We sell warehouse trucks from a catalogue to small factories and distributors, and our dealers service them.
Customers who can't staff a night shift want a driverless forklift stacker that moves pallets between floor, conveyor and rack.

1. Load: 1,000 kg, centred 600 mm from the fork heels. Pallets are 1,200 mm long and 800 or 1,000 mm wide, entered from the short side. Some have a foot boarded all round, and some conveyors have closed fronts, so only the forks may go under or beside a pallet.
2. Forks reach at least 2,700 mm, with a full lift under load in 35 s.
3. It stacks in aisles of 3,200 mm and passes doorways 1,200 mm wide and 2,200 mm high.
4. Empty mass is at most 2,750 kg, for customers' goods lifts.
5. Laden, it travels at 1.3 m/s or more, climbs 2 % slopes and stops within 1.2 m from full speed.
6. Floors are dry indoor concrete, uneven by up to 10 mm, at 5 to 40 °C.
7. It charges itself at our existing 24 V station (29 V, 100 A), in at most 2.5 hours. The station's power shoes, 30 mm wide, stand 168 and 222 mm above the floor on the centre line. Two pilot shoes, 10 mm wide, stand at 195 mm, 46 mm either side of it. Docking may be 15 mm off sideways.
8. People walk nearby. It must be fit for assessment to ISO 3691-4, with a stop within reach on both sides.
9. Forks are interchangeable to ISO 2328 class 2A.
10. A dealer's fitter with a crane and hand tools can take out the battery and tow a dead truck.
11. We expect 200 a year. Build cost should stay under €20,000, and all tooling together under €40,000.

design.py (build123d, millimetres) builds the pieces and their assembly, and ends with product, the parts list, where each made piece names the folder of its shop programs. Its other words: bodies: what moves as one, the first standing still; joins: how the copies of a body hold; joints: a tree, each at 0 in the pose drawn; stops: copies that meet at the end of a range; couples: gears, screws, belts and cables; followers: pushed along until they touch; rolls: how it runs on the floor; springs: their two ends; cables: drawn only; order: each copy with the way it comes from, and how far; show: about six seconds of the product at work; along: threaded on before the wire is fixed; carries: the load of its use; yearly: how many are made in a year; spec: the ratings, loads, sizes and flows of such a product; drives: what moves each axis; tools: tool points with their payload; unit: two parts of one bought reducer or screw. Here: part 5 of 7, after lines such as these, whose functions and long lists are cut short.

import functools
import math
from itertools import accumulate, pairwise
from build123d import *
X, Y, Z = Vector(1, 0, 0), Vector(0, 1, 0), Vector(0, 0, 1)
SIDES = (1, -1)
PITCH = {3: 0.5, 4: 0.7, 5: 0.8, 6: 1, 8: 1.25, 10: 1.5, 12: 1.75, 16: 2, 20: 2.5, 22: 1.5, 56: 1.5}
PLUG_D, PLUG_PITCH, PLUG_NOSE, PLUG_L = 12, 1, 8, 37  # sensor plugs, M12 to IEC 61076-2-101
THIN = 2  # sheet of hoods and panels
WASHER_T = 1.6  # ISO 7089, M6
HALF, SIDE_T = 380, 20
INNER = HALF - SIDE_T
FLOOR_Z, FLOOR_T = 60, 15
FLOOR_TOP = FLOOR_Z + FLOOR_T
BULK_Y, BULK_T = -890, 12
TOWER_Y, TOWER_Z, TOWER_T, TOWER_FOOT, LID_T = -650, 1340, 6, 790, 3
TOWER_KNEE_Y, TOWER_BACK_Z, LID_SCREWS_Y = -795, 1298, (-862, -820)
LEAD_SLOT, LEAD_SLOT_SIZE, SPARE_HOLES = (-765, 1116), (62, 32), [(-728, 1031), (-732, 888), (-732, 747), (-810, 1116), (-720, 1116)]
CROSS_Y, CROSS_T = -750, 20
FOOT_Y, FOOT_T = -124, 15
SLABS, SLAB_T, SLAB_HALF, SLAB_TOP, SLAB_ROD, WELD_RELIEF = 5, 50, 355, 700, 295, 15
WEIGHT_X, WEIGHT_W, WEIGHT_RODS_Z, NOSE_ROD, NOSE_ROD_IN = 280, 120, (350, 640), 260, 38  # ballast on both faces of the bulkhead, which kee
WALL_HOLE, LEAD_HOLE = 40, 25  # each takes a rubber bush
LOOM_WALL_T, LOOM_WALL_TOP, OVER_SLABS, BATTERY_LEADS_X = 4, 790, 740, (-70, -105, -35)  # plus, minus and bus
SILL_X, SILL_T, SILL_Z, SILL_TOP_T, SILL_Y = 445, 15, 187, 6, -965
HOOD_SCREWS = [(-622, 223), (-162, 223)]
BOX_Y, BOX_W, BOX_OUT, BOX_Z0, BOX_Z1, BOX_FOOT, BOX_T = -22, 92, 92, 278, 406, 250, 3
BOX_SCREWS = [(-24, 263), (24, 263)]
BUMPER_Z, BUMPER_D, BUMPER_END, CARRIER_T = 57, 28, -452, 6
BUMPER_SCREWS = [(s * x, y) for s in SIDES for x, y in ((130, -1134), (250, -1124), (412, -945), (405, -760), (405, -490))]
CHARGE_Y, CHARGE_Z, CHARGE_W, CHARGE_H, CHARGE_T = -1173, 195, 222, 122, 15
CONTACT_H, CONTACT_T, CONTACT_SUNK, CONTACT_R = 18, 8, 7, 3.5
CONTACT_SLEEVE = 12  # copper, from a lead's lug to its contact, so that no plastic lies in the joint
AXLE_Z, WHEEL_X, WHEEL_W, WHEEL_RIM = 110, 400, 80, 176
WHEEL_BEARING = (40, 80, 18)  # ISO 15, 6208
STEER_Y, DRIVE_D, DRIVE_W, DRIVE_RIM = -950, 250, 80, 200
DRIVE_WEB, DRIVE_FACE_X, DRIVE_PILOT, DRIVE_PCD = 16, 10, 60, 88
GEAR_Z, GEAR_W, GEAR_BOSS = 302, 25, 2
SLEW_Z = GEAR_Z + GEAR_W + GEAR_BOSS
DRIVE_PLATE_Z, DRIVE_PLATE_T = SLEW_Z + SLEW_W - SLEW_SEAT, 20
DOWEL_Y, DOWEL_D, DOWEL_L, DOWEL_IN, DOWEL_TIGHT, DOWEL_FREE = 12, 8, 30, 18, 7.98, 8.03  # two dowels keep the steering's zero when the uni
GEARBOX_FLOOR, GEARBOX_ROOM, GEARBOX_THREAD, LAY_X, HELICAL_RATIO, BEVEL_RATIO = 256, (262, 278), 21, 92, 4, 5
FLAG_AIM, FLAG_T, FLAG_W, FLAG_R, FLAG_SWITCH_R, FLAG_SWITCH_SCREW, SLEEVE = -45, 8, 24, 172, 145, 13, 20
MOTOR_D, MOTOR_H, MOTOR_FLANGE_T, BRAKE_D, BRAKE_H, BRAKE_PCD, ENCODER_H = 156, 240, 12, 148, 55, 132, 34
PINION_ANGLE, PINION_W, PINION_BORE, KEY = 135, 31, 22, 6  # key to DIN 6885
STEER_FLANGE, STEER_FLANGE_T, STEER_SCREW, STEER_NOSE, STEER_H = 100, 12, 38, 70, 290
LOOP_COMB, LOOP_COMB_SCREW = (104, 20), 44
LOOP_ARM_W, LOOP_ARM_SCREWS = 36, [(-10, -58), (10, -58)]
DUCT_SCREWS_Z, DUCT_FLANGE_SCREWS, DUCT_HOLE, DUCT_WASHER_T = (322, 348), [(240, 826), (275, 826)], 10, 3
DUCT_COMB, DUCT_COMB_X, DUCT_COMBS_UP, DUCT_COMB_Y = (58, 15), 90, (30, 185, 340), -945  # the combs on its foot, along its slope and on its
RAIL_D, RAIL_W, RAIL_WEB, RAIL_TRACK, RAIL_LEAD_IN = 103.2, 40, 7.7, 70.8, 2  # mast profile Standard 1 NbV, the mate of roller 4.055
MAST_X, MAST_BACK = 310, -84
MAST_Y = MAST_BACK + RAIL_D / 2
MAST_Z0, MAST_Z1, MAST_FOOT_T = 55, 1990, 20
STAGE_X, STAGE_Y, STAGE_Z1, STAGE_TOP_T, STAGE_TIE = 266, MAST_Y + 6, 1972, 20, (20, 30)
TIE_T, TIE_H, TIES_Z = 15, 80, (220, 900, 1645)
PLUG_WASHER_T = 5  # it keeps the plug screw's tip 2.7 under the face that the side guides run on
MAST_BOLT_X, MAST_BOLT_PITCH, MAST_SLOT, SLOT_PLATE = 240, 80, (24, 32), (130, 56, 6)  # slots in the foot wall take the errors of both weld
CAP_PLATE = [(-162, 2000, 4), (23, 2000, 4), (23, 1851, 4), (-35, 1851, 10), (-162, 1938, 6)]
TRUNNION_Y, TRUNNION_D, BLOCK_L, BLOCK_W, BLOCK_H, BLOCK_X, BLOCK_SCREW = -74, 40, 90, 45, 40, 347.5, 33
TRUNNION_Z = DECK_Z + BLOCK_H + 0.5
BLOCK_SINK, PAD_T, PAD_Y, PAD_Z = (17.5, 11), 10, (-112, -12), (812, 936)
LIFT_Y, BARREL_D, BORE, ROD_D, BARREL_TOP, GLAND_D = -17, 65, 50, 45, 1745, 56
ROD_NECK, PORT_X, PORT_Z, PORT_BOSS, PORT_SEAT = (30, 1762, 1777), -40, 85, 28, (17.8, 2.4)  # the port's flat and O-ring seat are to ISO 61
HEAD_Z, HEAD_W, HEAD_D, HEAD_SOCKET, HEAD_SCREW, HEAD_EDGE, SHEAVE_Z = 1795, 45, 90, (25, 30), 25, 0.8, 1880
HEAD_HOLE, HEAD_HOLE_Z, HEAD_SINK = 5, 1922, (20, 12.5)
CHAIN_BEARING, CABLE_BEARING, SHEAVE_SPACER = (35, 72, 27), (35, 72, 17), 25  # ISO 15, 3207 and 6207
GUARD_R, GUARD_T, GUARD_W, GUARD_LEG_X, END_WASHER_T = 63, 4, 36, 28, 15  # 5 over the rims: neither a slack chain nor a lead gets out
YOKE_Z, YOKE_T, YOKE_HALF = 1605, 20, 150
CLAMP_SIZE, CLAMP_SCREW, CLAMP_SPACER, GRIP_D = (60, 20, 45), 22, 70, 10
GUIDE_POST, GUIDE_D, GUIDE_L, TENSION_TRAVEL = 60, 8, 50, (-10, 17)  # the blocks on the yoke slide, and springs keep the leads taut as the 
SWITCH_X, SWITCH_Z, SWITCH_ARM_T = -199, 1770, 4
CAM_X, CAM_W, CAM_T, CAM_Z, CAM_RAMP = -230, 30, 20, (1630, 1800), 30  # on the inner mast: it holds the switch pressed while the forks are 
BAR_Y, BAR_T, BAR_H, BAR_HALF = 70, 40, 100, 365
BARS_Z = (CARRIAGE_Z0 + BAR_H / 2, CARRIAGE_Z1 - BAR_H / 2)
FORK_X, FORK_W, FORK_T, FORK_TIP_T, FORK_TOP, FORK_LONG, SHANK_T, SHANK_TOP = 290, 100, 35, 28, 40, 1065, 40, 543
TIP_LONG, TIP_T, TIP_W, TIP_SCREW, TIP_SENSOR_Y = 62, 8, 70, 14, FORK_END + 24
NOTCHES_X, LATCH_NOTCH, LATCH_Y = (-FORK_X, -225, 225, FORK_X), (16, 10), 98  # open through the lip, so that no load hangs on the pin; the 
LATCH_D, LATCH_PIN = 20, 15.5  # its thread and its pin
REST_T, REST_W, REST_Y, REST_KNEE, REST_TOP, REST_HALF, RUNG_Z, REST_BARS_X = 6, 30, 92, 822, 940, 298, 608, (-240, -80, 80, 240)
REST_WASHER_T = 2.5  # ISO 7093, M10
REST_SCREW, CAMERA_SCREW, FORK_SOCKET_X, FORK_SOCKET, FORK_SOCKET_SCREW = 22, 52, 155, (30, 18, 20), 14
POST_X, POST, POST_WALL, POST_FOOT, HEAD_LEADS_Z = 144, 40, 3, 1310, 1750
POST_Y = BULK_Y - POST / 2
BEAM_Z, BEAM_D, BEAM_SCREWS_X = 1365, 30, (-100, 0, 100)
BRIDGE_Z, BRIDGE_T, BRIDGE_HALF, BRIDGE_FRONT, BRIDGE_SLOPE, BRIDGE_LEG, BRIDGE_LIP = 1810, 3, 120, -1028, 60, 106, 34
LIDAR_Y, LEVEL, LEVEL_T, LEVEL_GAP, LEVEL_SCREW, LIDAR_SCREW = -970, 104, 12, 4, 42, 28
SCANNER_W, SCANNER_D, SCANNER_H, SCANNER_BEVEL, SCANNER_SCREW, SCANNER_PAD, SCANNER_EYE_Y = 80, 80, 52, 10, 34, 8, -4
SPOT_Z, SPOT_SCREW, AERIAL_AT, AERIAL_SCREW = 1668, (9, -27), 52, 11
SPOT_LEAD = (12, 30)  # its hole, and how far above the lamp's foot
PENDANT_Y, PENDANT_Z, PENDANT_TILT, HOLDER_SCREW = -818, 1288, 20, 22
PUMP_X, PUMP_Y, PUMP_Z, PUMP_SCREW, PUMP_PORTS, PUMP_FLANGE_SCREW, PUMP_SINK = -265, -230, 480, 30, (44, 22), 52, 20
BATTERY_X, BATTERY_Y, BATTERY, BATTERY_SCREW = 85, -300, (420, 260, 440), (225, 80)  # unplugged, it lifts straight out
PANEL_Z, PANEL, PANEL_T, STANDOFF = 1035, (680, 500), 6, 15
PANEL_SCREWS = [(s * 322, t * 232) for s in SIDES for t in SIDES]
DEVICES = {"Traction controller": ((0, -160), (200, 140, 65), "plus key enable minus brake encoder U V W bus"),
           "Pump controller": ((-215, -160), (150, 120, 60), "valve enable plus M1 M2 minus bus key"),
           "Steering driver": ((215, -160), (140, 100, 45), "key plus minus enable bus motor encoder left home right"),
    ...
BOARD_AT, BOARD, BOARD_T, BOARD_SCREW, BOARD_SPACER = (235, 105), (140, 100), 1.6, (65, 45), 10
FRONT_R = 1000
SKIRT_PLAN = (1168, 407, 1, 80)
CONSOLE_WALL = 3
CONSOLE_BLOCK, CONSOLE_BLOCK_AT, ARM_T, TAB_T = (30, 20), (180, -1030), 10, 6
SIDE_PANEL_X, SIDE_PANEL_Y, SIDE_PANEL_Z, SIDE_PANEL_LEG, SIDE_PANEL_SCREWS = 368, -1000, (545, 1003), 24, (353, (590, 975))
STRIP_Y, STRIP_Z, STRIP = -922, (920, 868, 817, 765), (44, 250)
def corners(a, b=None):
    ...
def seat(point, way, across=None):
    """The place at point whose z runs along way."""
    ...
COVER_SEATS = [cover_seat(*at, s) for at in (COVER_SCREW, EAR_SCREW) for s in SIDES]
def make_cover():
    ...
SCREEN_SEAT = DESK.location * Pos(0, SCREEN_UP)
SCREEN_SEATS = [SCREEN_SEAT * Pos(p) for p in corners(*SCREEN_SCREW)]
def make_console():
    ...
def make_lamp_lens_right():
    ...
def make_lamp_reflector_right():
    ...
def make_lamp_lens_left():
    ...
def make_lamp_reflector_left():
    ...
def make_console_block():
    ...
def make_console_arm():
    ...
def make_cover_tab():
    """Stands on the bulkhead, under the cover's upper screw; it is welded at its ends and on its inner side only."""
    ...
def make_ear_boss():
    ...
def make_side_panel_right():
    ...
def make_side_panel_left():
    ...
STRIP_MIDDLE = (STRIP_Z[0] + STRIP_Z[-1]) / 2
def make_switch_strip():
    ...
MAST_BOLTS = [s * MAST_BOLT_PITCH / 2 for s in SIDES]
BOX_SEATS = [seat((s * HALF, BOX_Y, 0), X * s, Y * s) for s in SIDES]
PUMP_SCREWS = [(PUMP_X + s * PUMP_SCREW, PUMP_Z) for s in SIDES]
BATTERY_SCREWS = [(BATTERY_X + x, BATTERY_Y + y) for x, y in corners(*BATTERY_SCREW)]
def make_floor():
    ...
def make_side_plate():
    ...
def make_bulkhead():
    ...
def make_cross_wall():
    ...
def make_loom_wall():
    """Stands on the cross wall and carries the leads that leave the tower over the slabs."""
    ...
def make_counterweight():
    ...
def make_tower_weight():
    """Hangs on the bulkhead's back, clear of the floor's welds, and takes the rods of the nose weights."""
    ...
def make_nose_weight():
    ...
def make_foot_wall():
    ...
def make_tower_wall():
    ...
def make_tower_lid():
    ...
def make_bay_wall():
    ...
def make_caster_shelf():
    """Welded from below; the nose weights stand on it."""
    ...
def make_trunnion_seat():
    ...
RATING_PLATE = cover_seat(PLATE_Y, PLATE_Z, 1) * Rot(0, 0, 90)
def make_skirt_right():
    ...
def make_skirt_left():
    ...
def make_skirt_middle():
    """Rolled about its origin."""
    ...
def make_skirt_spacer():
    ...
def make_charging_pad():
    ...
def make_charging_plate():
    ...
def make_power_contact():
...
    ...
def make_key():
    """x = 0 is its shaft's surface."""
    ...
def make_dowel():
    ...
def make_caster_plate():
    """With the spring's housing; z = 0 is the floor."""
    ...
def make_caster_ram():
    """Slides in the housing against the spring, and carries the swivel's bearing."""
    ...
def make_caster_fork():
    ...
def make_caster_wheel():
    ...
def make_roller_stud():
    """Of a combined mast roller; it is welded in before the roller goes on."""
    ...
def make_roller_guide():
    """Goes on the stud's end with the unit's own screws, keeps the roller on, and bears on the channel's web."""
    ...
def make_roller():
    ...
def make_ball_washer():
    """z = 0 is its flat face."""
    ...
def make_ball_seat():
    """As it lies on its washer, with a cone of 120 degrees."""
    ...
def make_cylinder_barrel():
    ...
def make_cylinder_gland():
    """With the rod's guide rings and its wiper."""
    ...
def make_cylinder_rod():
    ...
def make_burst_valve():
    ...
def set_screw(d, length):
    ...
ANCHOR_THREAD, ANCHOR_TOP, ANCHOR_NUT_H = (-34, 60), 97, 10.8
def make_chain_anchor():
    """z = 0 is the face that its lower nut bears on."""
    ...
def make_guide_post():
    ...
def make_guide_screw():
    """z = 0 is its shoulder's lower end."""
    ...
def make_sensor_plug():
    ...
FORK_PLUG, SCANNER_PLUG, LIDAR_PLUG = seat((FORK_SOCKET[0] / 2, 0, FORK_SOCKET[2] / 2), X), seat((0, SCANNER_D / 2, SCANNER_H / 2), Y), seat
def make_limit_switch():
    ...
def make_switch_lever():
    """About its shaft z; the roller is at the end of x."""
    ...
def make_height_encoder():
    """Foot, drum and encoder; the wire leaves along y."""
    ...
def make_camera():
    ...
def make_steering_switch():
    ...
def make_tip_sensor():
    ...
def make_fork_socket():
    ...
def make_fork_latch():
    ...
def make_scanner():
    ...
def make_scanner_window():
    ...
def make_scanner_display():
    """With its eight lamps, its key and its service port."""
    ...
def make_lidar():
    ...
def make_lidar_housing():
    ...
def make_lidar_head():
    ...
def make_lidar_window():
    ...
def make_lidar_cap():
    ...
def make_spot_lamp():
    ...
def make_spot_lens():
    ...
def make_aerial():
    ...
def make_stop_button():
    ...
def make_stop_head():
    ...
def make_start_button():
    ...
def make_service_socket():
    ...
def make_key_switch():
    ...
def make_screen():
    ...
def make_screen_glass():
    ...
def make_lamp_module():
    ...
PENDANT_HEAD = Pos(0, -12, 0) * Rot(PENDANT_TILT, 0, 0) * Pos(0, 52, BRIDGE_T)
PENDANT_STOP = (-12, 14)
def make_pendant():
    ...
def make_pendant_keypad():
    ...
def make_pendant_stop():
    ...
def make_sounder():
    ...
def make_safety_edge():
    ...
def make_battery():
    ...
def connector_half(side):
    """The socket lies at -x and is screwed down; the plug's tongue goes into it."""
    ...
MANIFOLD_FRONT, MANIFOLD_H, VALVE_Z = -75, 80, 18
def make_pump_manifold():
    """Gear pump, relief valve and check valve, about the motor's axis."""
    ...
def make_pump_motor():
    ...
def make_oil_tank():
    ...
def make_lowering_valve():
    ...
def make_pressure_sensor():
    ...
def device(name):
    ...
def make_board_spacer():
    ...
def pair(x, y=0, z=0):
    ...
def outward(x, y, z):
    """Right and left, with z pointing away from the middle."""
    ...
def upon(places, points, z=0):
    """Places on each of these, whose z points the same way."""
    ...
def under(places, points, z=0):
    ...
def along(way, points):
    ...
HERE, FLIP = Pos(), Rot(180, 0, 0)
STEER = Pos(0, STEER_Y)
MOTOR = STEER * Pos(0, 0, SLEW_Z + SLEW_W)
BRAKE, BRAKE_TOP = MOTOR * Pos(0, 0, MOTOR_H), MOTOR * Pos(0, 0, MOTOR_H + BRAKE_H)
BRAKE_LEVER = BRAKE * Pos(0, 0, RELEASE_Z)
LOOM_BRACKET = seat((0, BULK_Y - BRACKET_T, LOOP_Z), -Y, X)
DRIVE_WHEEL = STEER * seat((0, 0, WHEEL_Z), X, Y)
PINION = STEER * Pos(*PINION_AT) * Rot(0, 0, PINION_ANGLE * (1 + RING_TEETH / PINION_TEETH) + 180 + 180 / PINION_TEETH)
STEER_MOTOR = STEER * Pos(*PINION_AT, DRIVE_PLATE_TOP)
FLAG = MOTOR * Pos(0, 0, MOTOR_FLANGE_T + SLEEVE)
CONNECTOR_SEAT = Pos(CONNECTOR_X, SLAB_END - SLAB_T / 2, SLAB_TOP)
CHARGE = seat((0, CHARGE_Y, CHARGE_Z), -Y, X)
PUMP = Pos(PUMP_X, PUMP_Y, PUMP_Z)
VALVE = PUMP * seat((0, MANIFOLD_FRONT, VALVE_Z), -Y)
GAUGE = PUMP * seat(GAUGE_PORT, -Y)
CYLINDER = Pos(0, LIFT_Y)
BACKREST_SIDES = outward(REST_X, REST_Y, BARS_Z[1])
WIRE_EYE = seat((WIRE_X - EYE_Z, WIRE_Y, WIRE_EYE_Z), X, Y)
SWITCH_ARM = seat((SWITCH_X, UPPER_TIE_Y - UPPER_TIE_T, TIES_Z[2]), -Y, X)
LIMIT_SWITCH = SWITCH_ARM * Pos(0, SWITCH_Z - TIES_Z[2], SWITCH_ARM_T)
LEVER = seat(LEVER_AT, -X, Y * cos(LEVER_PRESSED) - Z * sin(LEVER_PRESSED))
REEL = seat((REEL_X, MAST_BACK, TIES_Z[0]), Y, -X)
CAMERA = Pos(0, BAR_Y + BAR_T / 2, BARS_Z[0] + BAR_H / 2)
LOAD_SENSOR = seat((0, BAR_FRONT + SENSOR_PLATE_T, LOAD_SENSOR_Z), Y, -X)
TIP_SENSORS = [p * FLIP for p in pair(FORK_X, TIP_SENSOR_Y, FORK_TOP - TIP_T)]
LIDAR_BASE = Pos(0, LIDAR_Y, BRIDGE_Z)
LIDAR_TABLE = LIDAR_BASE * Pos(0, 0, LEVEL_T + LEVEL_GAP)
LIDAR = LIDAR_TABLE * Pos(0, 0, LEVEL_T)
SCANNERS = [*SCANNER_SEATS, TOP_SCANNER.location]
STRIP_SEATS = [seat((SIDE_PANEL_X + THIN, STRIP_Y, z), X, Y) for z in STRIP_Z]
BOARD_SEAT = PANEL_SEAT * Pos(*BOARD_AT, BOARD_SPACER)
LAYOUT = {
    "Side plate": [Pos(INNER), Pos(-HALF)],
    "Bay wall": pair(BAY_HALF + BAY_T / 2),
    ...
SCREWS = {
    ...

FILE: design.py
    "Wheel screw": ("ISO4762", 12, 35, under([DRIVE_WHEEL], DRIVE_SCREWS, DRIVE_FACE_X - DRIVE_WEB)),
    "Steering screw": ("ISO4762", 8, 25, upon([STEER_MOTOR], corners(STEER_SCREW), STEER_FLANGE_T)),
    "Pinion screw": ("ISO4762", 8, 20, under([PINION], [(0, 0)], PINION_Z - 2)),
    "Drive plate screw": ("ISO4762", 12, 40, upon(LAYOUT["Drive plate washer"], [(0, 0)], 2.5)),
    "Plug screw": ("ISO4017", 12, 10, upon(LAYOUT["Plug washer"], [(0, 0)], PLUG_WASHER_T)),
    "Crosshead screw": ("ISO4762", 12, 25, upon([CYLINDER], [(0, s * HEAD_SCREW) for s in SIDES], STAGE_Z1 + STAGE_TOP_T - HEAD_SINK[1])),
    "Keeper screw": ("ISO4762", 8, 35, along(Y, [(0, LIFT_Y + HEAD_D / 2, KEEPER_Z)])),
    "Sheave screw": ("ISO4017", 10, 40, upon(LAYOUT["End washer"], [(0, 0)], END_WASHER_T + GUARD_T)),
    "Tie screw": ("ISO4762", 10, 35, along(Y, [(s * STAGE_TIE_X, STAGE_FRONT + STAGE_TIE[0], STAGE_TIE_Z) for s in SIDES])),
    "Clamp screw": ("ISO4762", 6, 130, upon(LAYOUT["Clamp washer"], [(0, 0)], WASHER_T)),
    "Arm screw": ("ISO4762", 6, 20, upon([SWITCH_ARM], [(x - SWITCH_X, 0) for x, z in SWITCH_SCREWS], SWITCH_ARM_T)),
    "Switch screw": ("ISO4762", 4, 35, upon([LIMIT_SWITCH], [(s * 10, s * 26) for s in SIDES], 30)),
    "Reel screw": ("ISO4762", 5, 12, upon([REEL], REEL_SCREWS, 4)),
    "Camera screw": ("ISO4762", 5, 12, upon([CAMERA], [(s * CAMERA_SCREW, 0) for s in SIDES], 4)),
    "Tip screw": ("ISO4762", 3, 20, upon(TIP_SENSORS, SENSOR_SCREWS, 14)),
    "Backrest screw": ("ISO4017", 10, 20, upon(BACKREST_SIDES, [(0, REST_SCREW)]) + upon(LAYOUT["Backrest washer"], [(0, 0)], REST_WASHER_T)),
    "Trunnion screw": ("ISO4762", 10, 90, upon(pair(BLOCK_X, TRUNNION_Y), [(0, s * BLOCK_SCREW) for s in SIDES], TRUNNION_Z + BLOCK_H + 0.5 - BLOCK_SINK[1])),
    "Mast bolt": ("ISO4017", 16, 55, upon(LAYOUT["Slot plate"], [(x, 0) for x in MAST_BOLTS], SLOT_PLATE[2])),
    "Battery screw": ("ISO4762", 8, 16, upon([HERE], BATTERY_SCREWS, FLOOR_TOP + 5)),
    "Pump screw": ("ISO4762", 10, 160, along(-Y, [(x, PUMP_Y + MANIFOLD_FRONT + PUMP_SINK, z) for x, z in PUMP_SCREWS])),
    "Flange screw": ("ISO4762", 8, 100, upon([PUMP], corners(PUMP_FLANGE_SCREW), MANIFOLD_H / 2 + 10)),
    "Device screw": ("ISO4762", 4, 10, upon([PANEL_SEAT], DEVICE_SCREWS, 4)),
    "Board screw": ("ISO4762", 3, 6, upon([PANEL_SEAT], BOARD_SCREWS, BOARD_SPACER + BOARD_T)),
    "Standoff screw": ("ISO4762", 6, 12, upon([PANEL_SEAT], PANEL_SCREWS)),
    "Tower screw": ("ISO7380", 6, 12, under([PANEL_SEAT], PANEL_SCREWS, -PANEL_T - STANDOFF - TOWER_T)),
    "Lid screw": ("ISO7380", 6, 12, upon(pair(HALF - SIDE_T / 2), [(0, y) for y in LID_SCREWS_Y], TOWER_Z + LID_T)),
    "Hood screw": ("ISO7380", 6, 12, [p for y, z in HOOD_SCREWS for p in outward(HALF + THIN, y, z)]),
    "Box screw": ("ISO7380", 6, 20, upon(BOX_SEATS, BOX_SCREWS, BOX_T + 2)),
    "Holder screw": ("ISO7380", 6, 12, upon([HOLDER], [(s * HOLDER_SCREW, -32) for s in SIDES], BRIDGE_T)),
    "Side panel screw": ("ISO4762", 6, 12, along(-Y, [(s * SIDE_PANEL_SCREWS[0], BULK_Y - THIN, z) for s in SIDES for z in SIDE_PANEL_SCREWS[1]])),
    "Bumper screw": ("ISO7380", 8, 20, under([HERE], BUMPER_SCREWS, FLOOR_Z - CARRIER_T)),
    "Contact screw": ("ISO4762", 6, 16, upon(LAYOUT["Contact washer"], [(0, 0)], WASHER_T)),
    "Charging screw": ("ISO4762", 6, 20, upon(LAYOUT["Charging washer"], [(0, 0)], WASHER_T)),
    "Scanner screw": ("ISO7380", 5, 22, under(SCANNER_SEATS, SCANNER_SCREWS, -SCANNER_PAD - SILL_TOP_T)),
    "Cradle screw": ("ISO7380", 5, 12, under(SCANNERS[2:], SCANNER_SCREWS, -BRIDGE_T)),
    "Hanger screw": ("ISO7380", 3, 6, CRADLE_SEATS),
    "Lidar screw": ("ISO4762", 5, 20, under([LIDAR_TABLE], LIDAR_SCREWS)),
    "Level screw": ("ISO4762", 5, 35, under([LIDAR_BASE], corners(LEVEL_SCREW), -BRIDGE_T)),
    "Spot screw": ("ISO7380", 3, 8, upon(SPOT_SEATS, SPOT_SCREWS, 4)),
    "Aerial screw": ("ISO7380", 3, 8, upon(AERIAL_SEATS, [(s * AERIAL_SCREW, 0) for s in SIDES], 5)),
    "Gantry screw": ("ISO7380", 8, 40, along(-Y, [(x, BULK_Y - BEAM_D, BEAM_Z) for x in BEAM_SCREWS_X])),
    "Screen screw": ("ISO7380", 4, 10, under(SCREEN_SEATS, [(0, 0)], -CONSOLE_WALL)),
    "Console screw": ("ISO4762", 6, 25, under(LAYOUT["Console arm"], [(0, 0)], -ARM_T)),
    "Cover screw": ("ISO7380", 6, 12, upon(COVER_SEATS, [(0, 0)], 1.5)),
}


def copies(name, piece):
    return [place * piece for place in LAYOUT[name]]


def screws(name):
    return [place * screw(*SCREWS[name][:3]) for place in SCREWS[name][3]]


if __name__ == "__main__":
    assembly = Compound(children=[
        Pos(0, 0, FLOOR_Z) * make_floor(),  # Floor-1
        Pos(0, BULK_Y) * make_bulkhead(),  # Bulkhead-1
        Pos(0, CROSS_Y) * make_cross_wall(),  # Cross wall-1
        Pos(0, FOOT_Y) * make_foot_wall(),  # Foot wall-1
        Pos(0, TOWER_Y) * make_tower_wall(),  # Tower wall-1
        Pos(0, 0, TOWER_Z) * make_tower_lid(),  # Tower lid-1
        HERE * make_skirt_right(),  # Skirt right-1
        HERE * make_skirt_left(),  # Skirt left-1
        Pos(0, FRONT_R - SKIRT_PLAN[0]) * make_skirt_middle(),  # Skirt middle-1
        CHARGE * make_charging_pad(),  # Charging pad-1
        CHARGE * make_charging_plate(),  # Charging plate-1
        RATING_PLATE * make_rating_plate(),  # Rating plate-1
        HERE * make_battery_hood(),  # Battery hood-1
        Pos(0, 0, FLOOR_Z) * make_bumper_carrier(),  # Bumper carrier-1
        Pos(0, 0, BUMPER_Z) * make_safety_edge(),  # Safety edge-1
        STEER * Pos(0, 0, DRIVE_PLATE_Z) * make_drive_plate(),  # Drive plate-1
        STEER * Pos(0, 0, SLEW_Z) * make_slewing_outer_ring(),  # Slewing outer ring-1
        STEER * Pos(0, 0, SLEW_Z) * make_slewing_inner_ring(),  # Slewing inner ring-1
        STEER * Pos(0, 0, GEAR_Z) * make_ring_gear(),  # Ring gear-1
        STEER * make_gearbox(),  # Gearbox-1
        STEER * make_gearbox_input(),  # Gearbox input-1
        STEER * Pos(LAY_X) * make_gearbox_layshaft(),  # Gearbox layshaft-1
        DRIVE_WHEEL * make_gearbox_output(),  # Gearbox output-1
        DRIVE_WHEEL * make_drive_hub(),  # Drive hub-1
        DRIVE_WHEEL * Pos(0, 0, -DRIVE_W / 2) * tyre(DRIVE_RIM, DRIVE_D, DRIVE_W),  # Drive tyre-1
        MOTOR * make_traction_motor(),  # Traction motor-1
        MOTOR * make_traction_rotor(),  # Traction rotor-1
        BRAKE * make_brake(),  # Brake-1
        BRAKE * make_brake_disc(),  # Brake disc-1
        BRAKE_LEVER * make_brake_lever(),  # Brake lever-1
        BRAKE_TOP * make_loop_arm(),  # Loop arm-1
        BRAKE_TOP * make_encoder(),  # Encoder-1
        BRAKE_TOP * make_encoder_hub(),  # Encoder hub-1
        BRAKE_TOP * COLLAR_SEAT * set_screw(4, COLLAR_SCREW),  # Collar screw-1
        STEER_MOTOR * make_steering_motor(),  # Steering motor-1
        PINION * Pos(0, 0, DRIVE_PLATE_TOP) * make_steering_shaft(),  # Steering shaft-1
        PINION * Pos(0, 0, PINION_Z) * make_pinion(),  # Pinion-1
        PINION * Pos(0, 0, PINION_Z - 2) * ring(8.4, 30, 0, 2),  # Pinion washer-1
        Pos(MAST_X, MAST_Y) * make_outer_upright_right(),  # Outer upright right-1
        Pos(-MAST_X, MAST_Y) * make_outer_upright_left(),  # Outer upright left-1
        Pos(0, MAST_BACK, TIES_Z[0]) * make_lower_tie(),  # Lower tie-1
        Pos(0, MAST_BACK, TIES_Z[1]) * make_middle_tie(),  # Middle tie-1
        Pos(0, UPPER_TIE_Y, TIES_Z[2]) * make_upper_tie(),  # Upper tie-1
        Pos(0, 0, MAST_Z0) * make_mast_foot(),  # Mast foot-1
        Pos(0, MAST_BACK) * make_foot_web(),  # Foot web-1
        Pos(0, CROSS_Y + (CROSS_T + LOOM_WALL_T) / 2) * make_loom_wall(),  # Loom wall-1
        WIRE_EYE * make_wire_eye(),  # Wire eye-1
        seat((INNER, *LEAD_SLOT), -X, Y) * make_slot_bush(),  # Slot bush-1
        Pos(0, CAP_PLATE[0][0] + 2, CAP_PLATE[0][1] - 3) * make_cap_bar(),  # Cap bar-1
        Pos(0, 0, YOKE_Z) * make_yoke(),  # Yoke-1
        CYLINDER * Pos(0, 0, YOKE_Z) * make_yoke_cap(),  # Yoke cap-1
        Pos(STAGE_X, STAGE_Y) * make_inner_upright_right(),  # Inner upright right-1
        Pos(-STAGE_X, STAGE_Y) * make_inner_upright_left(),  # Inner upright left-1
        Pos(0, 0, STAGE_Z1) * make_stage_top(),  # Stage top-1
        Pos(0, STAGE_FRONT, MAST_Z0) * make_stage_tie(),  # Stage tie-1
        Pos(CAM_X, STAGE_BACK) * make_switch_cam(),  # Switch cam-1
        CYLINDER * make_cylinder_barrel(),  # Cylinder barrel-1
        CYLINDER * make_cylinder_rod(),  # Cylinder rod-1
        seat((PORT_X, LIFT_Y, PORT_Z), -X) * make_burst_valve(),  # Burst valve-1
        CYLINDER * Pos(0, 0, SHEAVE_Z) * make_crosshead(),  # Crosshead-1
        seat((0, LIFT_Y, SHEAVE_Z), X) * make_sheave_axle(),  # Sheave axle-1
        SWITCH_ARM * make_switch_arm(),  # Switch arm-1
        LIMIT_SWITCH * make_limit_switch(),  # Limit switch-1
        LEVER * make_switch_lever(),  # Switch lever-1
        REEL * make_height_encoder(),  # Height encoder-1
        Pos(0, BAR_Y, BARS_Z[0]) * make_lower_bar(),  # Lower bar-1
        Pos(0, BAR_Y, BARS_Z[1]) * make_upper_bar(),  # Upper bar-1
        CAMERA * make_camera(),  # Camera-1
        Pos(0, REST_Y) * make_backrest(),  # Backrest-1
        Pos(0, REST_Y, RUNG_Z) * make_backrest_rung(),  # Backrest rung-1
        Pos(0, BULK_Y, BEAM_Z) * make_gantry_beam(),  # Gantry beam-1
        Pos(0, POST_Y) * make_gantry_apron(),  # Gantry apron-1
        HERE * make_bridge(),  # Bridge-1
        TOP_SCANNER.location * make_cradle(),  # Cradle-1
        LIDAR_BASE * make_lidar_base(),  # Lidar base-1
        LIDAR_TABLE * make_lidar_table(),  # Lidar table-1
        LIDAR * make_lidar(),  # Lidar-1
        LIDAR * make_lidar_housing(),  # Lidar housing-1
        LIDAR * make_lidar_head(),  # Lidar head-1
        LIDAR * make_lidar_cap(),  # Lidar cap-1
        HOLDER * make_pendant_holder(),  # Pendant holder-1
        HOLDER * make_pendant(),  # Pendant-1
        HOLDER * PENDANT_HEAD * make_pendant_keypad(),  # Pendant keypad-1
        HOLDER * PENDANT_HEAD * Pos(*PENDANT_STOP) * make_pendant_stop(),  # Pendant stop-1
        FLAG * make_steering_flag(),  # Steering flag-1
        LOOM_BRACKET * make_loom_bracket(),  # Loom bracket-1
        HERE * make_lead_guard(),  # Lead guard-1
        CONNECTOR_SEAT * connector_half(-1),  # Battery socket-1
        CONNECTOR_SEAT * connector_half(1),  # Battery plug-1
        CYLINDER * make_cylinder_gland(),  # Cylinder gland-1
        LIDAR * make_lidar_window(),  # Lidar window-1
        LOAD_SENSOR * make_tip_sensor(),  # Load sensor-1
        LOAD_SENSOR * make_sensor_plate(),  # Sensor plate-1
        Pos(BATTERY_X, BATTERY_Y, FLOOR_TOP) * make_battery(),  # Battery-1
        PUMP * make_pump_manifold(),  # Pump manifold-1
        PUMP * Pos(0, 0, MANIFOLD_H / 2) * make_pump_motor(),  # Pump motor-1
        PUMP * Pos(0, 0, -MANIFOLD_H / 2) * make_oil_tank(),  # Oil tank-1

        VALVE * make_lowering_valve(),  # Lowering valve-1
        GAUGE * make_pressure_sensor(),  # Pressure sensor-1
        PANEL_SEAT * make_electrical_plate(),  # Electrical plate-1
        BOARD_SEAT * make_distribution_board(),  # Distribution board-1
        HERE * make_side_panel_right(),  # Side panel right-1
        HERE * make_side_panel_left(),  # Side panel left-1
        seat((SIDE_PANEL_X, STRIP_Y, STRIP_MIDDLE), X, Y) * make_switch_strip(),  # Switch strip-1
        STRIP_SEATS[0] * make_start_button(),  # Start button-1
        STRIP_SEATS[3] * make_key_switch(),  # Key switch-1
        HERE * make_console(),  # Console-1
        SCREEN_SEAT * make_screen(),  # Screen-1
        SCREEN_SEAT * make_screen_glass(),  # Screen glass-1
        HERE * make_cover(),  # Cover-1
        HERE * make_lamp_reflector_right(),  # Lamp reflector right-1
        HERE * make_lamp_reflector_left(),  # Lamp reflector left-1
        HERE * make_lamp_lens_right(),  # Lamp lens right-1
        HERE * make_lamp_lens_left(),  # Lamp lens left-1
        PANEL_SEAT * Pos(DEVICES["Traction controller"][0]) * device("Traction controller"),  # Traction controller-1
        PANEL_SEAT * Pos(DEVICES["Pump controller"][0]) * device("Pump controller"),  # Pump controller-1
        PANEL_SEAT * Pos(DEVICES["Steering driver"][0]) * device("Steering driver"),  # Steering driver-1
        PANEL_SEAT * Pos(DEVICES["Main fuse"][0]) * device("Main fuse"),  # Main fuse-1
        PANEL_SEAT * Pos(DEVICES["Main contactor"][0]) * device("Main contactor"),  # Main contactor-1
        PANEL_SEAT * Pos(DEVICES["Second contactor"][0]) * device("Second contactor"),  # Second contactor-1
        PANEL_SEAT * Pos(DEVICES["Precharge resistor"][0]) * device("Precharge resistor"),  # Precharge resistor-1
        PANEL_SEAT * Pos(DEVICES["Brake relay"][0]) * device("Brake relay"),  # Brake relay-1
        PANEL_SEAT * Pos(DEVICES["Charge contactor"][0]) * device("Charge contactor"),  # Charge contactor-1
        PANEL_SEAT * Pos(DEVICES["Control fuse"][0]) * device("Control fuse"),  # Control fuse-1
        PANEL_SEAT * Pos(DEVICES["Steering fuse"][0]) * device("Steering fuse"),  # Steering fuse-1
        PANEL_SEAT * Pos(DEVICES["Charge fuse"][0]) * device("Charge fuse"),  # Charge fuse-1
        PANEL_SEAT * Pos(DEVICES["Minus bar"][0]) * device("Minus bar"),  # Minus bar-1
        PANEL_SEAT * Pos(DEVICES["Converter"][0]) * device("Converter"),  # Converter-1
        PANEL_SEAT * Pos(DEVICES["Computer"][0]) * device("Computer"),  # Computer-1
        PANEL_SEAT * Pos(DEVICES["Safety controller"][0]) * device("Safety controller"),  # Safety controller-1
        *copies("Side plate", make_side_plate()),  # Side plate
        *copies("Bay wall", make_bay_wall()),  # Bay wall
        *copies("Caster shelf", make_caster_shelf()),  # Caster shelf
        *copies("Trunnion seat", make_trunnion_seat()),  # Trunnion seat
        *copies("Skirt spacer", make_skirt_spacer()),  # Skirt spacer
        *copies("Sill wall", make_sill_wall()),  # Sill wall
        *copies("Sill top", make_sill_top()),  # Sill top
        *copies("Scanner wing", make_scanner_wing()),  # Scanner wing
        *copies("Scanner flank", make_scanner_flank()),  # Scanner flank
        *copies("Scanner recess", make_scanner_recess()),  # Scanner recess
        *copies("Fender", make_fender()),  # Fender
        *copies("Cover tab", make_cover_tab()),  # Cover tab
        *copies("Ear boss", make_ear_boss()),  # Ear boss
        *copies("Console arm", make_console_arm()),  # Console arm
        *copies("Counterweight", make_counterweight()),  # Counterweight
        *copies("Slab rod", revolved([(0, 0), (10, 0), (10, -SLAB_ROD), (0, -SLAB_ROD)])),  # Slab rod
        *copies("Slab washer", ring(21, 37, 0, 3)),  # Slab washer
        *copies("Slab nut", nut(20, 30, 18)),  # Slab nut
        *copies("Tower weight", make_tower_weight()),  # Tower weight
        *copies("Nose weight", make_nose_weight()),  # Nose weight
        *copies("Nose rod", revolved([(0, 0), (10, 0), (10, -NOSE_ROD), (0, -NOSE_ROD)])),  # Nose rod
        *copies("Dowel", make_dowel()),  # Dowel
        *copies("Stub axle", make_stub_axle()),  # Stub axle
        *copies("Wheel hub", make_wheel_hub()),  # Wheel hub
        *copies("Load tyre", tyre(WHEEL_RIM, 2 * AXLE_Z, WHEEL_W)),  # Load tyre
        *copies("Wheel bearing inner", bearing_ring(WHEEL_BEARING, False)),  # Wheel bearing inner
        *copies("Wheel bearing outer", bearing_ring(WHEEL_BEARING, True)),  # Wheel bearing outer
        *copies("Wheel spacer", make_wheel_spacer()),  # Wheel spacer
        *copies("Circlip", make_circlip()),  # Circlip
        *copies("Wheel cap", make_wheel_cap()),  # Wheel cap
        *copies("Key", make_key()),  # Key
        *copies("Drive plate washer", ring(13, 24, 0, 2.5)),  # Drive plate washer
        *copies("Caster plate", make_caster_plate()),  # Caster plate
        *copies("Caster ram", make_caster_ram()),  # Caster ram
        *copies("Caster fork", make_caster_fork()),  # Caster fork
        *copies("Caster wheel", make_caster_wheel()),  # Caster wheel
        *copies("Cap plate", make_cap_plate()),  # Cap plate
        *copies("Tie pad", make_tie_pad()),  # Tie pad
        *copies("Trunnion pad", make_trunnion_pad()),  # Trunnion pad
        *copies("Trunnion", make_trunnion()),  # Trunnion
        *copies("Trunnion block", make_trunnion_block()),  # Trunnion block
        *copies("Plug washer", ring(13, 24, 0, PLUG_WASHER_T)),  # Plug washer
        *copies("Thick shim", make_thick_shim()),  # Thick shim
        *copies("Thin shim", make_thin_shim()),  # Thin shim
        *copies("Slot plate", make_slot_plate()),  # Slot plate
        *copies("Ball washer", make_ball_washer()),  # Ball washer
        *copies("Ball seat", make_ball_seat()),  # Ball seat
        *copies("Loop comb", make_loop_comb()),  # Loop comb
        *copies("Guard comb", make_guard_comb()),  # Guard comb
        *copies("Loop comb sleeve", comb_sleeve(LOOP_COMB[1])),  # Loop comb sleeve
        *copies("Guard comb sleeve", comb_sleeve(DUCT_COMB[1])),  # Guard comb sleeve
        *copies("Guard washer", ring(6.4, 17, 0, DUCT_WASHER_T)),  # Guard washer
        *copies("Lead clip", make_lead_clip()),  # Lead clip
        *copies("Backrest washer", ring(10.5, 30, 0, REST_WASHER_T)),  # Backrest washer
        *copies("Roller stud", make_roller_stud()),  # Roller stud
        *copies("Roller", make_roller()),  # Roller
        *copies("Roller guide", make_roller_guide()),  # Roller guide
        *copies("Sheave spacer", make_sheave_spacer()),  # Sheave spacer
        *copies("Chain sheave", make_chain_sheave()),  # Chain sheave
        *copies("Cable sheave", make_cable_sheave()),  # Cable sheave
        *copies("Chain bearing inner", bearing_ring(CHAIN_BEARING, False)),  # Chain bearing inner
        *copies("Chain bearing outer", bearing_ring(CHAIN_BEARING, True)),  # Chain bearing outer
        *copies("Cable bearing inner", bearing_ring(CABLE_BEARING, False)),  # Cable bearing inner
        *copies("Cable bearing outer", bearing_ring(CABLE_BEARING, True)),  # Cable bearing outer
        *copies("End washer", make_end_washer()),  # End washer
        *copies("Sheave guard", make_sheave_guard()),  # Sheave guard
        *copies("Chain anchor", make_chain_anchor()),  # Chain anchor
        *copies("Anchor nut", nut(12, 18, ANCHOR_NUT_H)),  # Anchor nut
        *copies("Clamp spacer", ring(6.4, 12, 0, CLAMP_SPACER)),  # Clamp spacer
        *copies("Cable clamp", make_cable_clamp()),  # Cable clamp
        *copies("Tension block", make_tension_block()),  # Tension block
        *copies("Tension spring", make_tension_spring()),  # Tension spring
        *copies("Guide post", make_guide_post()),  # Guide post
        *copies("Guide screw", make_guide_screw()),  # Guide screw
        *copies("Roller cheek", make_roller_cheek()),  # Roller cheek
        *copies("Chain lug", make_chain_lug()),  # Chain lug
        *copies("Fork", make_fork()),  # Fork
        *copies("Fork latch", make_fork_latch()),  # Fork latch
        *copies("Fork socket", make_fork_socket()),  # Fork socket
        *copies("Sensor plug", make_sensor_plug()),  # Sensor plug
        *copies("Tip sensor", make_tip_sensor()),  # Tip sensor
        *copies("Backrest bar", make_backrest_bar()),  # Backrest bar
        *copies("Post", make_post()),  # Post
        *copies("Hanger", make_hanger()),  # Hanger
        *copies("Level spacer", ring(5.3, 12, 0, LEVEL_GAP)),  # Level spacer
        *copies("Level nut", make_dome_nut()),  # Level nut
        *copies("Scanner", make_scanner()),  # Scanner
        *copies("Scanner window", make_scanner_window()),  # Scanner window
        *copies("Scanner display", make_scanner_display()),  # Scanner display
        *copies("Scanner shim", make_scanner_shim()),  # Scanner shim
        *copies("Spot lamp", make_spot_lamp()),  # Spot lamp
        *copies("Spot lens", make_spot_lens()),  # Spot lens
        *copies("Aerial", make_aerial()),  # Aerial
        *copies("Box plate", make_box_plate()),  # Box plate
        *copies("Side box", make_side_box()),  # Side box
        *copies("Sounder", make_sounder()),  # Sounder
        *copies("Power contact", make_power_contact()),  # Power contact
        *copies("Pilot contact", make_pilot_contact()),  # Pilot contact
        *copies("Standoff", nut(6, 10, STANDOFF)),  # Standoff
        *copies("Board spacer", make_board_spacer()),  # Board spacer
        *copies("Service socket", make_service_socket()),  # Service socket
        *copies("Panel nut", nut(22, 26, 4)),  # Panel nut
        *copies("Stop button", make_stop_button()),  # Stop button
        *copies("Stop head", make_stop_head()),  # Stop head
        *copies("Console block", make_console_block()),  # Console block
        *copies("Lamp module", make_lamp_module()),  # Lamp module
        *copies("Cover washer", ring(6.4, 20, 0, 1.5)),  # Cover washer
        *copies("Steering sleeve", ring(10.5, SLEEVE, 0, SLEEVE)),  # Steering sleeve
        *copies("Steering switch", make_steering_switch()),  # Steering switch
        *copies("Clamp washer", ring(6.4, 12, 0, WASHER_T)),  # Clamp washer
        *copies("Contact sleeve", ring(6.4, CONTACT_SLEEVE, 0, CHARGE_T - CONTACT_SUNK)),  # Contact sleeve
        *copies("Contact washer", ring(6.4, 18, 0, WASHER_T)),  # Contact washer
        *copies("Charging washer", ring(6.4, 12, 0, WASHER_T)),  # Charging washer
        *copies("Wall bush", bush(WALL_HOLE, FOOT_T)),  # Wall bush
        *copies("Side bush", bush(LEAD_HOLE, SIDE_T + 4)),  # Side bush
        *copies("Spot bush", bush(SPOT_LEAD[0], POST_WALL + 1)),  # Spot bush
        *copies("Thin bush", bush(LEAD_HOLE, POST_WALL + 1)),  # Thin bush
        *copies("Post plug", make_post_plug()),  # Post plug
        *copies("Lead grip", make_lead_grip()),  # Lead grip
        *screws("Axle screw"),  # Axle screw
        *screws("Cap screw"),  # Cap screw
        *screws("Caster screw"),  # Caster screw
        *screws("Slewing screw"),  # Slewing screw
        *screws("Gearbox screw"),  # Gearbox screw
        *screws("Motor screw"),  # Motor screw
        *screws("Flag screw"),  # Flag screw
        *screws("Stop screw"),  # Stop screw
        *screws("Steering switch screw"),  # Steering switch screw
        *screws("Bracket screw"),  # Bracket screw
        *screws("Loop arm screw"),  # Loop arm screw
        *screws("Loop comb screw"),  # Loop comb screw
        *screws("Guard comb screw"),  # Guard comb screw
        *screws("Guard screw"),  # Guard screw
        *screws("Clip screw"),  # Clip screw
        *screws("Connector screw"),  # Connector screw
        *screws("Load sensor screw"),  # Load sensor screw
        *screws("Sensor plate screw"),  # Sensor plate screw
        *screws("Socket screw"),  # Socket screw
        *screws("Yoke screw"),  # Yoke screw
        *screws("Plate screw"),  # Plate screw
        *screws("Apron screw"),  # Apron screw
        *screws("Brake screw"),  # Brake screw
        *screws("Encoder screw"),  # Encoder screw
        *screws("Wheel screw"),  # Wheel screw
        *screws("Steering screw"),  # Steering screw
        *screws("Pinion screw"),  # Pinion screw
        *screws("Drive plate screw"),  # Drive plate screw
        *screws("Plug screw"),  # Plug screw
        *screws("Crosshead screw"),  # Crosshead screw
        *screws("Keeper screw"),  # Keeper screw
        *screws("Sheave screw"),  # Sheave screw
        *screws("Tie screw"),  # Tie screw
        *screws("Clamp screw"),  # Clamp screw
        *screws("Arm screw"),  # Arm screw
        *screws("Switch screw"),  # Switch screw
        *screws("Reel screw"),  # Reel screw
        *screws("Camera screw"),  # Camera screw
        *screws("Tip screw"),  # Tip screw
        *screws("Backrest screw"),  # Backrest screw
        *screws("Trunnion screw"),  # Trunnion screw
        *screws("Mast bolt"),  # Mast bolt
        *screws("Battery screw"),  # Battery screw
        *screws("Pump screw"),  # Pump screw
        *screws("Flange screw"),  # Flange screw
        *screws("Device screw"),  # Device screw
        *screws("Board screw"),  # Board screw
        *screws("Standoff screw"),  # Standoff screw
        *screws("Tower screw"),  # Tower screw
        *screws("Lid screw"),  # Lid screw
        *screws("Hood screw"),  # Hood screw
        *screws("Box screw"),  # Box screw
        *screws("Holder screw"),  # Holder screw
        *screws("Side panel screw"),  # Side panel screw
        *screws("Bumper screw"),  # Bumper screw
        *screws("Contact screw"),  # Contact screw
        *screws("Charging screw"),  # Charging screw
        *screws("Scanner screw"),  # Scanner screw
        *screws("Cradle screw"),  # Cradle screw
        *screws("Hanger screw"),  # Hanger screw
        *screws("Lidar screw"),  # Lidar screw
        *screws("Level screw"),  # Level screw
        *screws("Spot screw"),  # Spot screw
        *screws("Aerial screw"),  # Aerial screw
        *screws("Gantry screw"),  # Gantry screw
        *screws("Screen screw"),  # Screen screw
        *screws("Console screw"),  # Console screw
        *screws("Cover screw"),  # Cover screw
    ])


# ---------------------------------------------------------------- The product

def of(*names):
    """Copies by name: "Post" gives all posts, "Post-1" that one."""
    count = lambda n: len(LAYOUT[n]) if n in LAYOUT else len(SCREWS[n][3]) if n in SCREWS else 1
    return [c for n in names for c in ([n] if "-" in n else [f"{n}-{k + 1}" for k in range(count(n))])]


def some(name, *numbers):
    return [f"{name}-{k}" for k in numbers]


def put(names, way=None, travel=60):
    return {"put": of(*([names] if isinstance(names, str) else names)), **({"from": tuple(way), "travel": travel} if way else {})}


def enter(name, *path):
    """Along several straight moves, given from its place outward."""
    return {"put": name if isinstance(name, list) else [name] if "@" in name else of(name), "path": [tuple(move) for move in path]}


def fit(name, way, travel):
    return {"put": ["@" + name], "from": tuple(way), "travel": travel}


def group(name, *steps):
    return {"group": name, "steps": list(steps)}


def each(name, *numbers, travel=60, sign=1, together=()):
    """A step for each copy, which comes in along its own z."""
    places = LAYOUT[name] if name in LAYOUT else SCREWS[name][3]
    return [put([f"{n}-{k}" for n in (name, *together)], places[k - 1].z_axis.direction * sign, travel) for k in numbers or range(1, len(places) + 1)]


def tighten(name, *numbers):
    """A step for each direction that these screws come from."""
    ways = {}
    for step in each(name, *numbers, travel=SCREWS[name][2] + 2):
        ways.setdefault(tuple(round(v, 4) for v in step["from"]), {**step, "put": []})["put"] += step["put"]
    return list(ways.values())


def sided(name, travel=60, sign=1):
    return [put(f"{name}-{k + 1}", X * s * sign, travel) for k, s in enumerate(SIDES)]


def made(material, finish, *names):
    return {n: {"folder": n.lower().replace(" ", "_"), "material": material, "finish": finish} for n in names}


def bought(name, material, *parts):
    """parts: (piece, finish, grams, threads)"""
    return {p[0]: {"bought": name, "material": material, "finish": p[1], "grams": p[2], **({"threads": p[3]} if p[3:] else {})} for p in parts}


def threads(d, points, z0, z1, male=False, pitch=None):
    return [{"male": male, "d": d, "pitch": pitch or PITCH[d], "from": (*p, z0), "to": (*p, z1)} for p in points]


def side_thread(d, mouth, way, depth, pitch=None):
    return [{"male": False, "d": d, "pitch": pitch or PITCH[d], "from": tuple(mouth), "to": tuple(Vector(mouth) + way * depth)}]


def plug_thread(place):
    return side_thread(PLUG_D, place.position, -place.z_axis.direction, PLUG_NOSE + 2, PLUG_PITCH)


def joined(kind, hub, *others):
    return [[c, of(hub)[0], kind] for c in of(*others)]


def matched(kind, name, other):
    return [[a, b, kind] for a, b in zip(of(name), of(other))]


def hinge(name, on, at, axis, **more):
    return {"name": name, "type": "hinge", "on": on, "moves": name, "at": tuple(at), "axis": tuple(axis), **more}


def upright_slide(name, on, at, low, high, **more):
    return hinge(name, on, at, Z, type="slide", range=[low, high], **more)


def stops(joint, *ends):
    """ends: (value, and the two copies that meet there)"""
    return [{"joint": joint, "at": at, "between": list(between)} for at, *between in ends]


BLACK, DARK, STEEL, MIDDLE = "#2b2b2d paint", "#1e1e20 plastic", "ground steel", [(0, 0)]
ORANGE, YELLOW, GREEN, RED = "#e8751a plastic", "#f0b810 plastic", "#1a9a78 plastic", "#d8261c plastic"
HANDS = ("right", "left")
MAST_ROLLER = "combined mast roller bearing 4.055, 70.1 x 23, with shimmed side guide and weld stud 35, 12.4 kN in its profile"
MAST_PROFILE = "hot-rolled mast profile Standard 1 NbV, 103.2 x 40, track 70.8, cut and drilled by its maker"
PIECES = {
    **made("mild steel S235", BLACK, "Floor", "Side plate", "Bulkhead", "Cross wall", "Loom wall", "Foot wall", "Tower wall", "Tower lid", "Bay wall", "Caster shelf", "Trunnion seat", "Skirt right", "Skirt left", "Skirt middle",
           "Skirt spacer", "Charging pad", "Sill top", "Sill wall", "Scanner wing", "Scanner flank", "Scanner recess", "Fender", "Cover tab", "Ear boss", "Console arm", "Counterweight", "Bumper carrier", "Box plate", "Switch arm",
           "Backrest", "Backrest rung", "Backrest bar", "Post", "Gantry beam", "Bridge", "Hanger", "Cradle", "Pendant holder", "Scanner shim", "Loom bracket", "Loop arm", "Lead guard", "Tower weight", "Nose weight", "Switch cam", "Sensor plate"),
    **made("steel DC01", BLACK, "Battery hood", "Side box", "Side panel right", "Side panel left", "Switch strip", "Gantry apron"),
    **made("structural steel S355", BLACK, "Drive plate", "Lower tie", "Middle tie", "Upper tie", "Tie pad", "Mast foot", "Foot web", "Cap plate", "Cap bar",
           "Yoke", "Yoke cap", "Trunnion", "Trunnion pad", "Stage top", "Stage tie", "Roller cheek", "Upper bar", "Lower bar", "Chain lug"),
    **made("stainless steel 304", "stainless steel", "Tension spring"),
    **made("steel C45", "zinc steel", "Trunnion block", "Crosshead", "Chain sheave", "Wheel hub", "Drive hub"),
    **made("mild steel S235", "zinc steel", "Wheel cap", "Wheel spacer", "Sheave spacer", "End washer", "Sheave guard", "Steering flag", "Slot plate"),
    **made("steel DC01", "zinc steel", "Thick shim", "Thin shim"),
    **made("alloy steel 42CrMo4", "blackened steel", "Stub axle", "Sheave axle", "Ring gear", "Pinion"),
    **made("aluminium 5052-H32", "aluminium", "Electrical plate", "Rating plate", "Lidar base", "Lidar table"),
    **made("brass C260", "brass", "Power contact", "Pilot contact"),
    **made("acetal (POM)", GREEN, "Charging plate"),
    **made("aluminium 6061-T6", "black anodised aluminium", "Cable sheave"),
    **made("acetal (POM)", "#e4e4e4 plastic", "Cable clamp", "Tension block", "Loop comb", "Guard comb"),
    **made("ABS", "#f2f2f4 plastic", "Cover"),
    **made("ABS", "#4a4a4d plastic", "Console", "Console block"),
    **made("resin", "clear", "Lamp lens right", "Lamp lens left"),
    **made("resin", "#dcdde0 paint", "Lamp reflector right", "Lamp reflector left"),
    **made("FR4", "#1f6b3a plastic", "Distribution board"),
    **{name: {"bought": f"{standard} M{d}x{length}"} for name, (standard, d, length, places) in SCREWS.items()},
    "Slab rod": {"bought": f"ROD M20x{SLAB_ROD}"}, "Nose rod": {"bought": f"ROD M20x{NOSE_ROD}"}, "Dowel": {"bought": f"ISO2338 {DOWEL_D}x{DOWEL_L}"}, "Level nut": {"bought": "DIN1587 M5"}, "Slab nut": {"bought": "ISO4032 M20"}, "Slab washer": {"bought": "ISO7089 M20"},
    "Drive plate washer": {"bought": "ISO7089 M12"}, "Anchor nut": {"bought": "ISO4032 M12"}, "Collar screw": {"bought": f"ISO4026 M4x{COLLAR_SCREW}"},
    **{f"{name} washer": {"bought": "ISO7089 M6"} for name in ("Clamp", "Charging")},
    **bought("large brass washer 6.4 x 18 x 1.6", "brass", ("Contact washer", "brass", 3)),
    **bought("copper spacer sleeve 6.4 x 12 x 8", "copper", ("Contact sleeve", "copper", 6)),
    **bought("spacer sleeve 10.5 x 20 x 20", "steel", ("Steering sleeve", "zinc steel", 36)),
    **bought("thick washer 13 x 24 x 5", "steel", ("Plug washer", "zinc steel", 13)),
    **bought("thick washer DIN 7349 M6, 17 x 3", "steel", ("Guard washer", "zinc steel", 5)),
    **bought("headed compression limiter 6.4 x 10 x 20", "steel", ("Loop comb sleeve", "zinc steel", 8)),
    **bought("headed compression limiter 6.4 x 10 x 15", "steel", ("Guard comb sleeve", "zinc steel", 6)),
    **bought("large washer ISO 7093 M10, 30 x 2.5", "steel", ("Backrest washer", "zinc steel", 12)),
    **bought("spherical washer DIN 6319 C 25, case-hardened, greased, 117 kN", "steel", ("Ball washer", "blackened steel", 42)),
    **bought("conical seat DIN 6319 D 28, case-hardened, 117 kN", "steel", ("Ball seat", "blackened steel", 48)),
    **bought("rubber grommet for a 40 hole, 15 long", "rubber", ("Wall bush", "black rubber", 8)),
    **bought("rubber grommet for a 25 hole, 24 long", "rubber", ("Side bush", "black rubber", 6)),
    **bought("rubber grommet for a 25 hole, 4 long", "rubber", ("Thin bush", "black rubber", 2)),
    **bought("rubber grommet for a 62 x 32 slot, 16 long", "rubber", ("Slot bush", "black rubber", 10)),
    **bought("rubber cable grommet for square tube 40 x 3", "rubber", ("Post plug", "black rubber", 11)),
    **bought("slit rubber cord grip for a 10 hole and a 6 lead, free bore 5", "rubber", ("Lead grip", "black rubber", 2)),
    **bought("cable clip for a 3 lead and an M6 screw", "pa6", ("Lead clip", DARK, 1)),
    **bought("eye screw M6 x 12", "steel", ("Wire eye", "zinc steel", 9, threads(6, MIDDLE, 0, -12, True))),
    **bought("rubber grommet for a 12 hole, 4 long", "rubber", ("Spot bush", "black rubber", 1)),
    **bought("large washer 8.4 x 30 x 2", "steel", ("Pinion washer", "zinc steel", 10)),
    **bought("finishing washer 6.4 x 20 x 1.5", "stainless steel", ("Cover washer", "chrome", 3)),
    **bought("parallel key DIN 6885 B 6 x 6 x 25", "steel", ("Key", STEEL, 7)),
    **bought("shaft circlip DIN 471 40 x 1.75, groove 37.5 x 1.85", "spring steel", ("Circlip", "blackened spring steel", 6)),
    **bought("spacer sleeve 6.4 x 12 x 70", "steel", ("Clamp spacer", "zinc steel", 44)),
    **bought("male-female hexagon standoff M6 x 60 + 10, 10 across flats", "brass", ("Guide post", "nickel", 42, threads(6, MIDDLE, 0, -10, True) + threads(6, MIDDLE, GUIDE_POST, GUIDE_POST - 14))),
    **bought("shoulder screw 8 x 50, M6, ISO 7379, 12.9", "steel", ("Guide screw", "zinc steel", 27, threads(6, MIDDLE, 0, -11, True))),
    **bought("sensor plug M12, straight, moulded on its lead", "pa6", ("Sensor plug", DARK, 15, threads(PLUG_D, MIDDLE, 0, -PLUG_NOSE, True, PLUG_PITCH))),
    **bought("sensor socket M12 in a housing, 4 poles", "pa6", ("Fork socket", DARK, 25, plug_thread(FORK_PLUG))),
    **bought("spacer sleeve 5.3 x 12 x 4", "steel", ("Level spacer", "zinc steel", 3)),
    **bought("brass spacer M6 x 15, tapped through", "brass", ("Standoff", "brass", 8, threads(6, MIDDLE, 0, STANDOFF))),
    **bought("brass board spacer M3 x 10 with a stud", "brass", ("Board spacer", "brass", 2, threads(3, MIDDLE, 0, -6, True) + threads(3, MIDDLE, BOARD_SPACER, BOARD_SPACER - 7))),
    **bought("fixing nut M22x1.5 for panel devices", "pa6", ("Panel nut", DARK, 3, threads(22, MIDDLE, 0, 4))),
    **bought("ball bearing 6208-2RS C3, 40 x 80 x 18", "bearing steel", ("Wheel bearing inner", STEEL, 130), ("Wheel bearing outer", STEEL, 240)),
    **bought("double row ball bearing 3207-2RS C3, 35 x 72 x 27", "bearing steel", ("Chain bearing inner", STEEL, 160), ("Chain bearing outer", STEEL, 280)),
    **bought("ball bearing 6207-2RS C3, 35 x 72 x 17", "bearing steel", ("Cable bearing inner", STEEL, 100), ("Cable bearing outer", STEEL, 190)),
    **bought("bolted crossed roller bearing 160 x 295 x 35, counterbored from opposite faces, static 173 kN", "bearing steel", ("Slewing outer ring", STEEL, 6546), ("Slewing inner ring", STEEL, 4660)),
    **bought(MAST_ROLLER, "structural steel S355", ("Roller stud", STEEL, 360)), **bought(MAST_ROLLER, "bearing steel", ("Roller", STEEL, 400), ("Roller guide", STEEL, 70)),
    **{k: v for hand, s in zip(HANDS, SIDES) for k, v in (
        bought(f"{MAST_PROFILE}, {MAST_Z1 - MAST_Z0} long, outer {hand}", "structural steel S355", (f"Outer upright {hand}", BLACK, 28000, side_thread(12, (0, 0, PLUG_SCREW_Z), X * -s, RAIL_WEB)))
        | bought(f"{MAST_PROFILE}, {STAGE_Z1 - MAST_Z0} long, inner {hand}", "structural steel S355",
                 (f"Inner upright {hand}", BLACK, 27600, side_thread(10, (s * (STAGE_TIE_X - STAGE_X), RAIL_D / 2, STAGE_TIE_Z), -Y, RAIL_FLANGE)))).items()},
    **bought("forged fork arm ISO 2328 class 2A, 100 x 35 x 1,065, quenched and tempered, proof-tested to ISO 2330, with tip plate and lead groove", "alloy steel 42CrMo4",
             ("Fork", BLACK, 45500, threads(LATCH_D, [(0, LATCH_Y)], LATCH_Z, LATCH_Z - 24) + threads(3, TIP_SCREWS, FORK_TOP - TIP_T, FORK_TOP))),
    **bought("bonded polyurethane tread 220 x 80 x 176, 95 Shore A, 1,600 kg", "polyurethane", ("Load tyre", ORANGE, 1350)),
    **bought("bonded polyurethane tread 250 x 80 x 200, 92 Shore A, 1,600 kg", "polyurethane", ("Drive tyre", ORANGE, 1750)),
    # The castors only steady the corners: they give way at 200 N, and the drive wheel keeps its load on an uneven floor
    **bought("sprung swivel castor, top plate 100 x 100, 100 x 36 polyurethane, 20 of travel from 200 to 300 N, 300 kg on its stop", "steel",
             ("Caster plate", "zinc steel", 1900), ("Caster ram", "zinc steel", 900), ("Caster fork", "zinc steel", 1800), ("Caster wheel", DARK, 900)),
    **bought("helical and bevel wheel gearbox 20:1, 500 N m, 1,000 N m in an emergency stop, oil-filled, with taper roller bearings and lip seals", "cast iron", ("Gearbox", "#55585c paint", 22000, threads(10, INNER_HOLES, GEAR_Z, GEAR_Z - GEARBOX_THREAD)), ("Gearbox input", STEEL, 400), ("Gearbox layshaft", STEEL, 3000),
             ("Gearbox output", STEEL, 4300, threads(12, DRIVE_SCREWS, DRIVE_FACE_X, 29.8))),
    **bought("brushless traction motor 24 V, 2.5 kW and 10 N m at 2,400 rpm, 24 N m peak, 3,100 rpm at most, drive end 30 with a keyed tip of 20", "aluminium", ("Traction motor", "#8d9094 paint", 13000, threads(6, BRAKE_SCREWS, MOTOR_H, MOTOR_H - 16)), ("Traction rotor", STEEL, 7500)),
    **bought("spring-applied motor brake 32 N m, 24 V 40 W, with a latching hand release, its monitoring switch and a face for an encoder", "steel",
             ("Brake", "zinc steel", 4600, threads(3, ENCODER_SCREWS, BRAKE_H, BRAKE_H - 8) + threads(5, LOOP_ARM_SCREWS, BRAKE_H, BRAKE_H - 10)), ("Brake disc", "blackened steel", 450), ("Brake lever", "zinc steel", 260)),
    **bought("hollow shaft incremental safety encoder PL d, 1,024 lines, two outputs, bore 20 with a collar, 24 V", "aluminium", ("Encoder", DARK, 180),
             ("Encoder hub", STEEL, 70, side_thread(4, COLLAR_SEAT.position, Y, COLLAR_SCREW))),
    **bought("servo gear motor 24 V 400 W with absolute safety encoder PL d, two outputs, and planetary reducer 50:1, 56 N m rated, 140 N m peak", "steel", ("Steering motor", "#303236 paint", 5600),
             ("Steering shaft", STEEL, 900, threads(8, MIDDLE, SHAFT_SHOULDER - PINION_W + 0.5, SHAFT_SHOULDER - PINION_W + 22.5))),
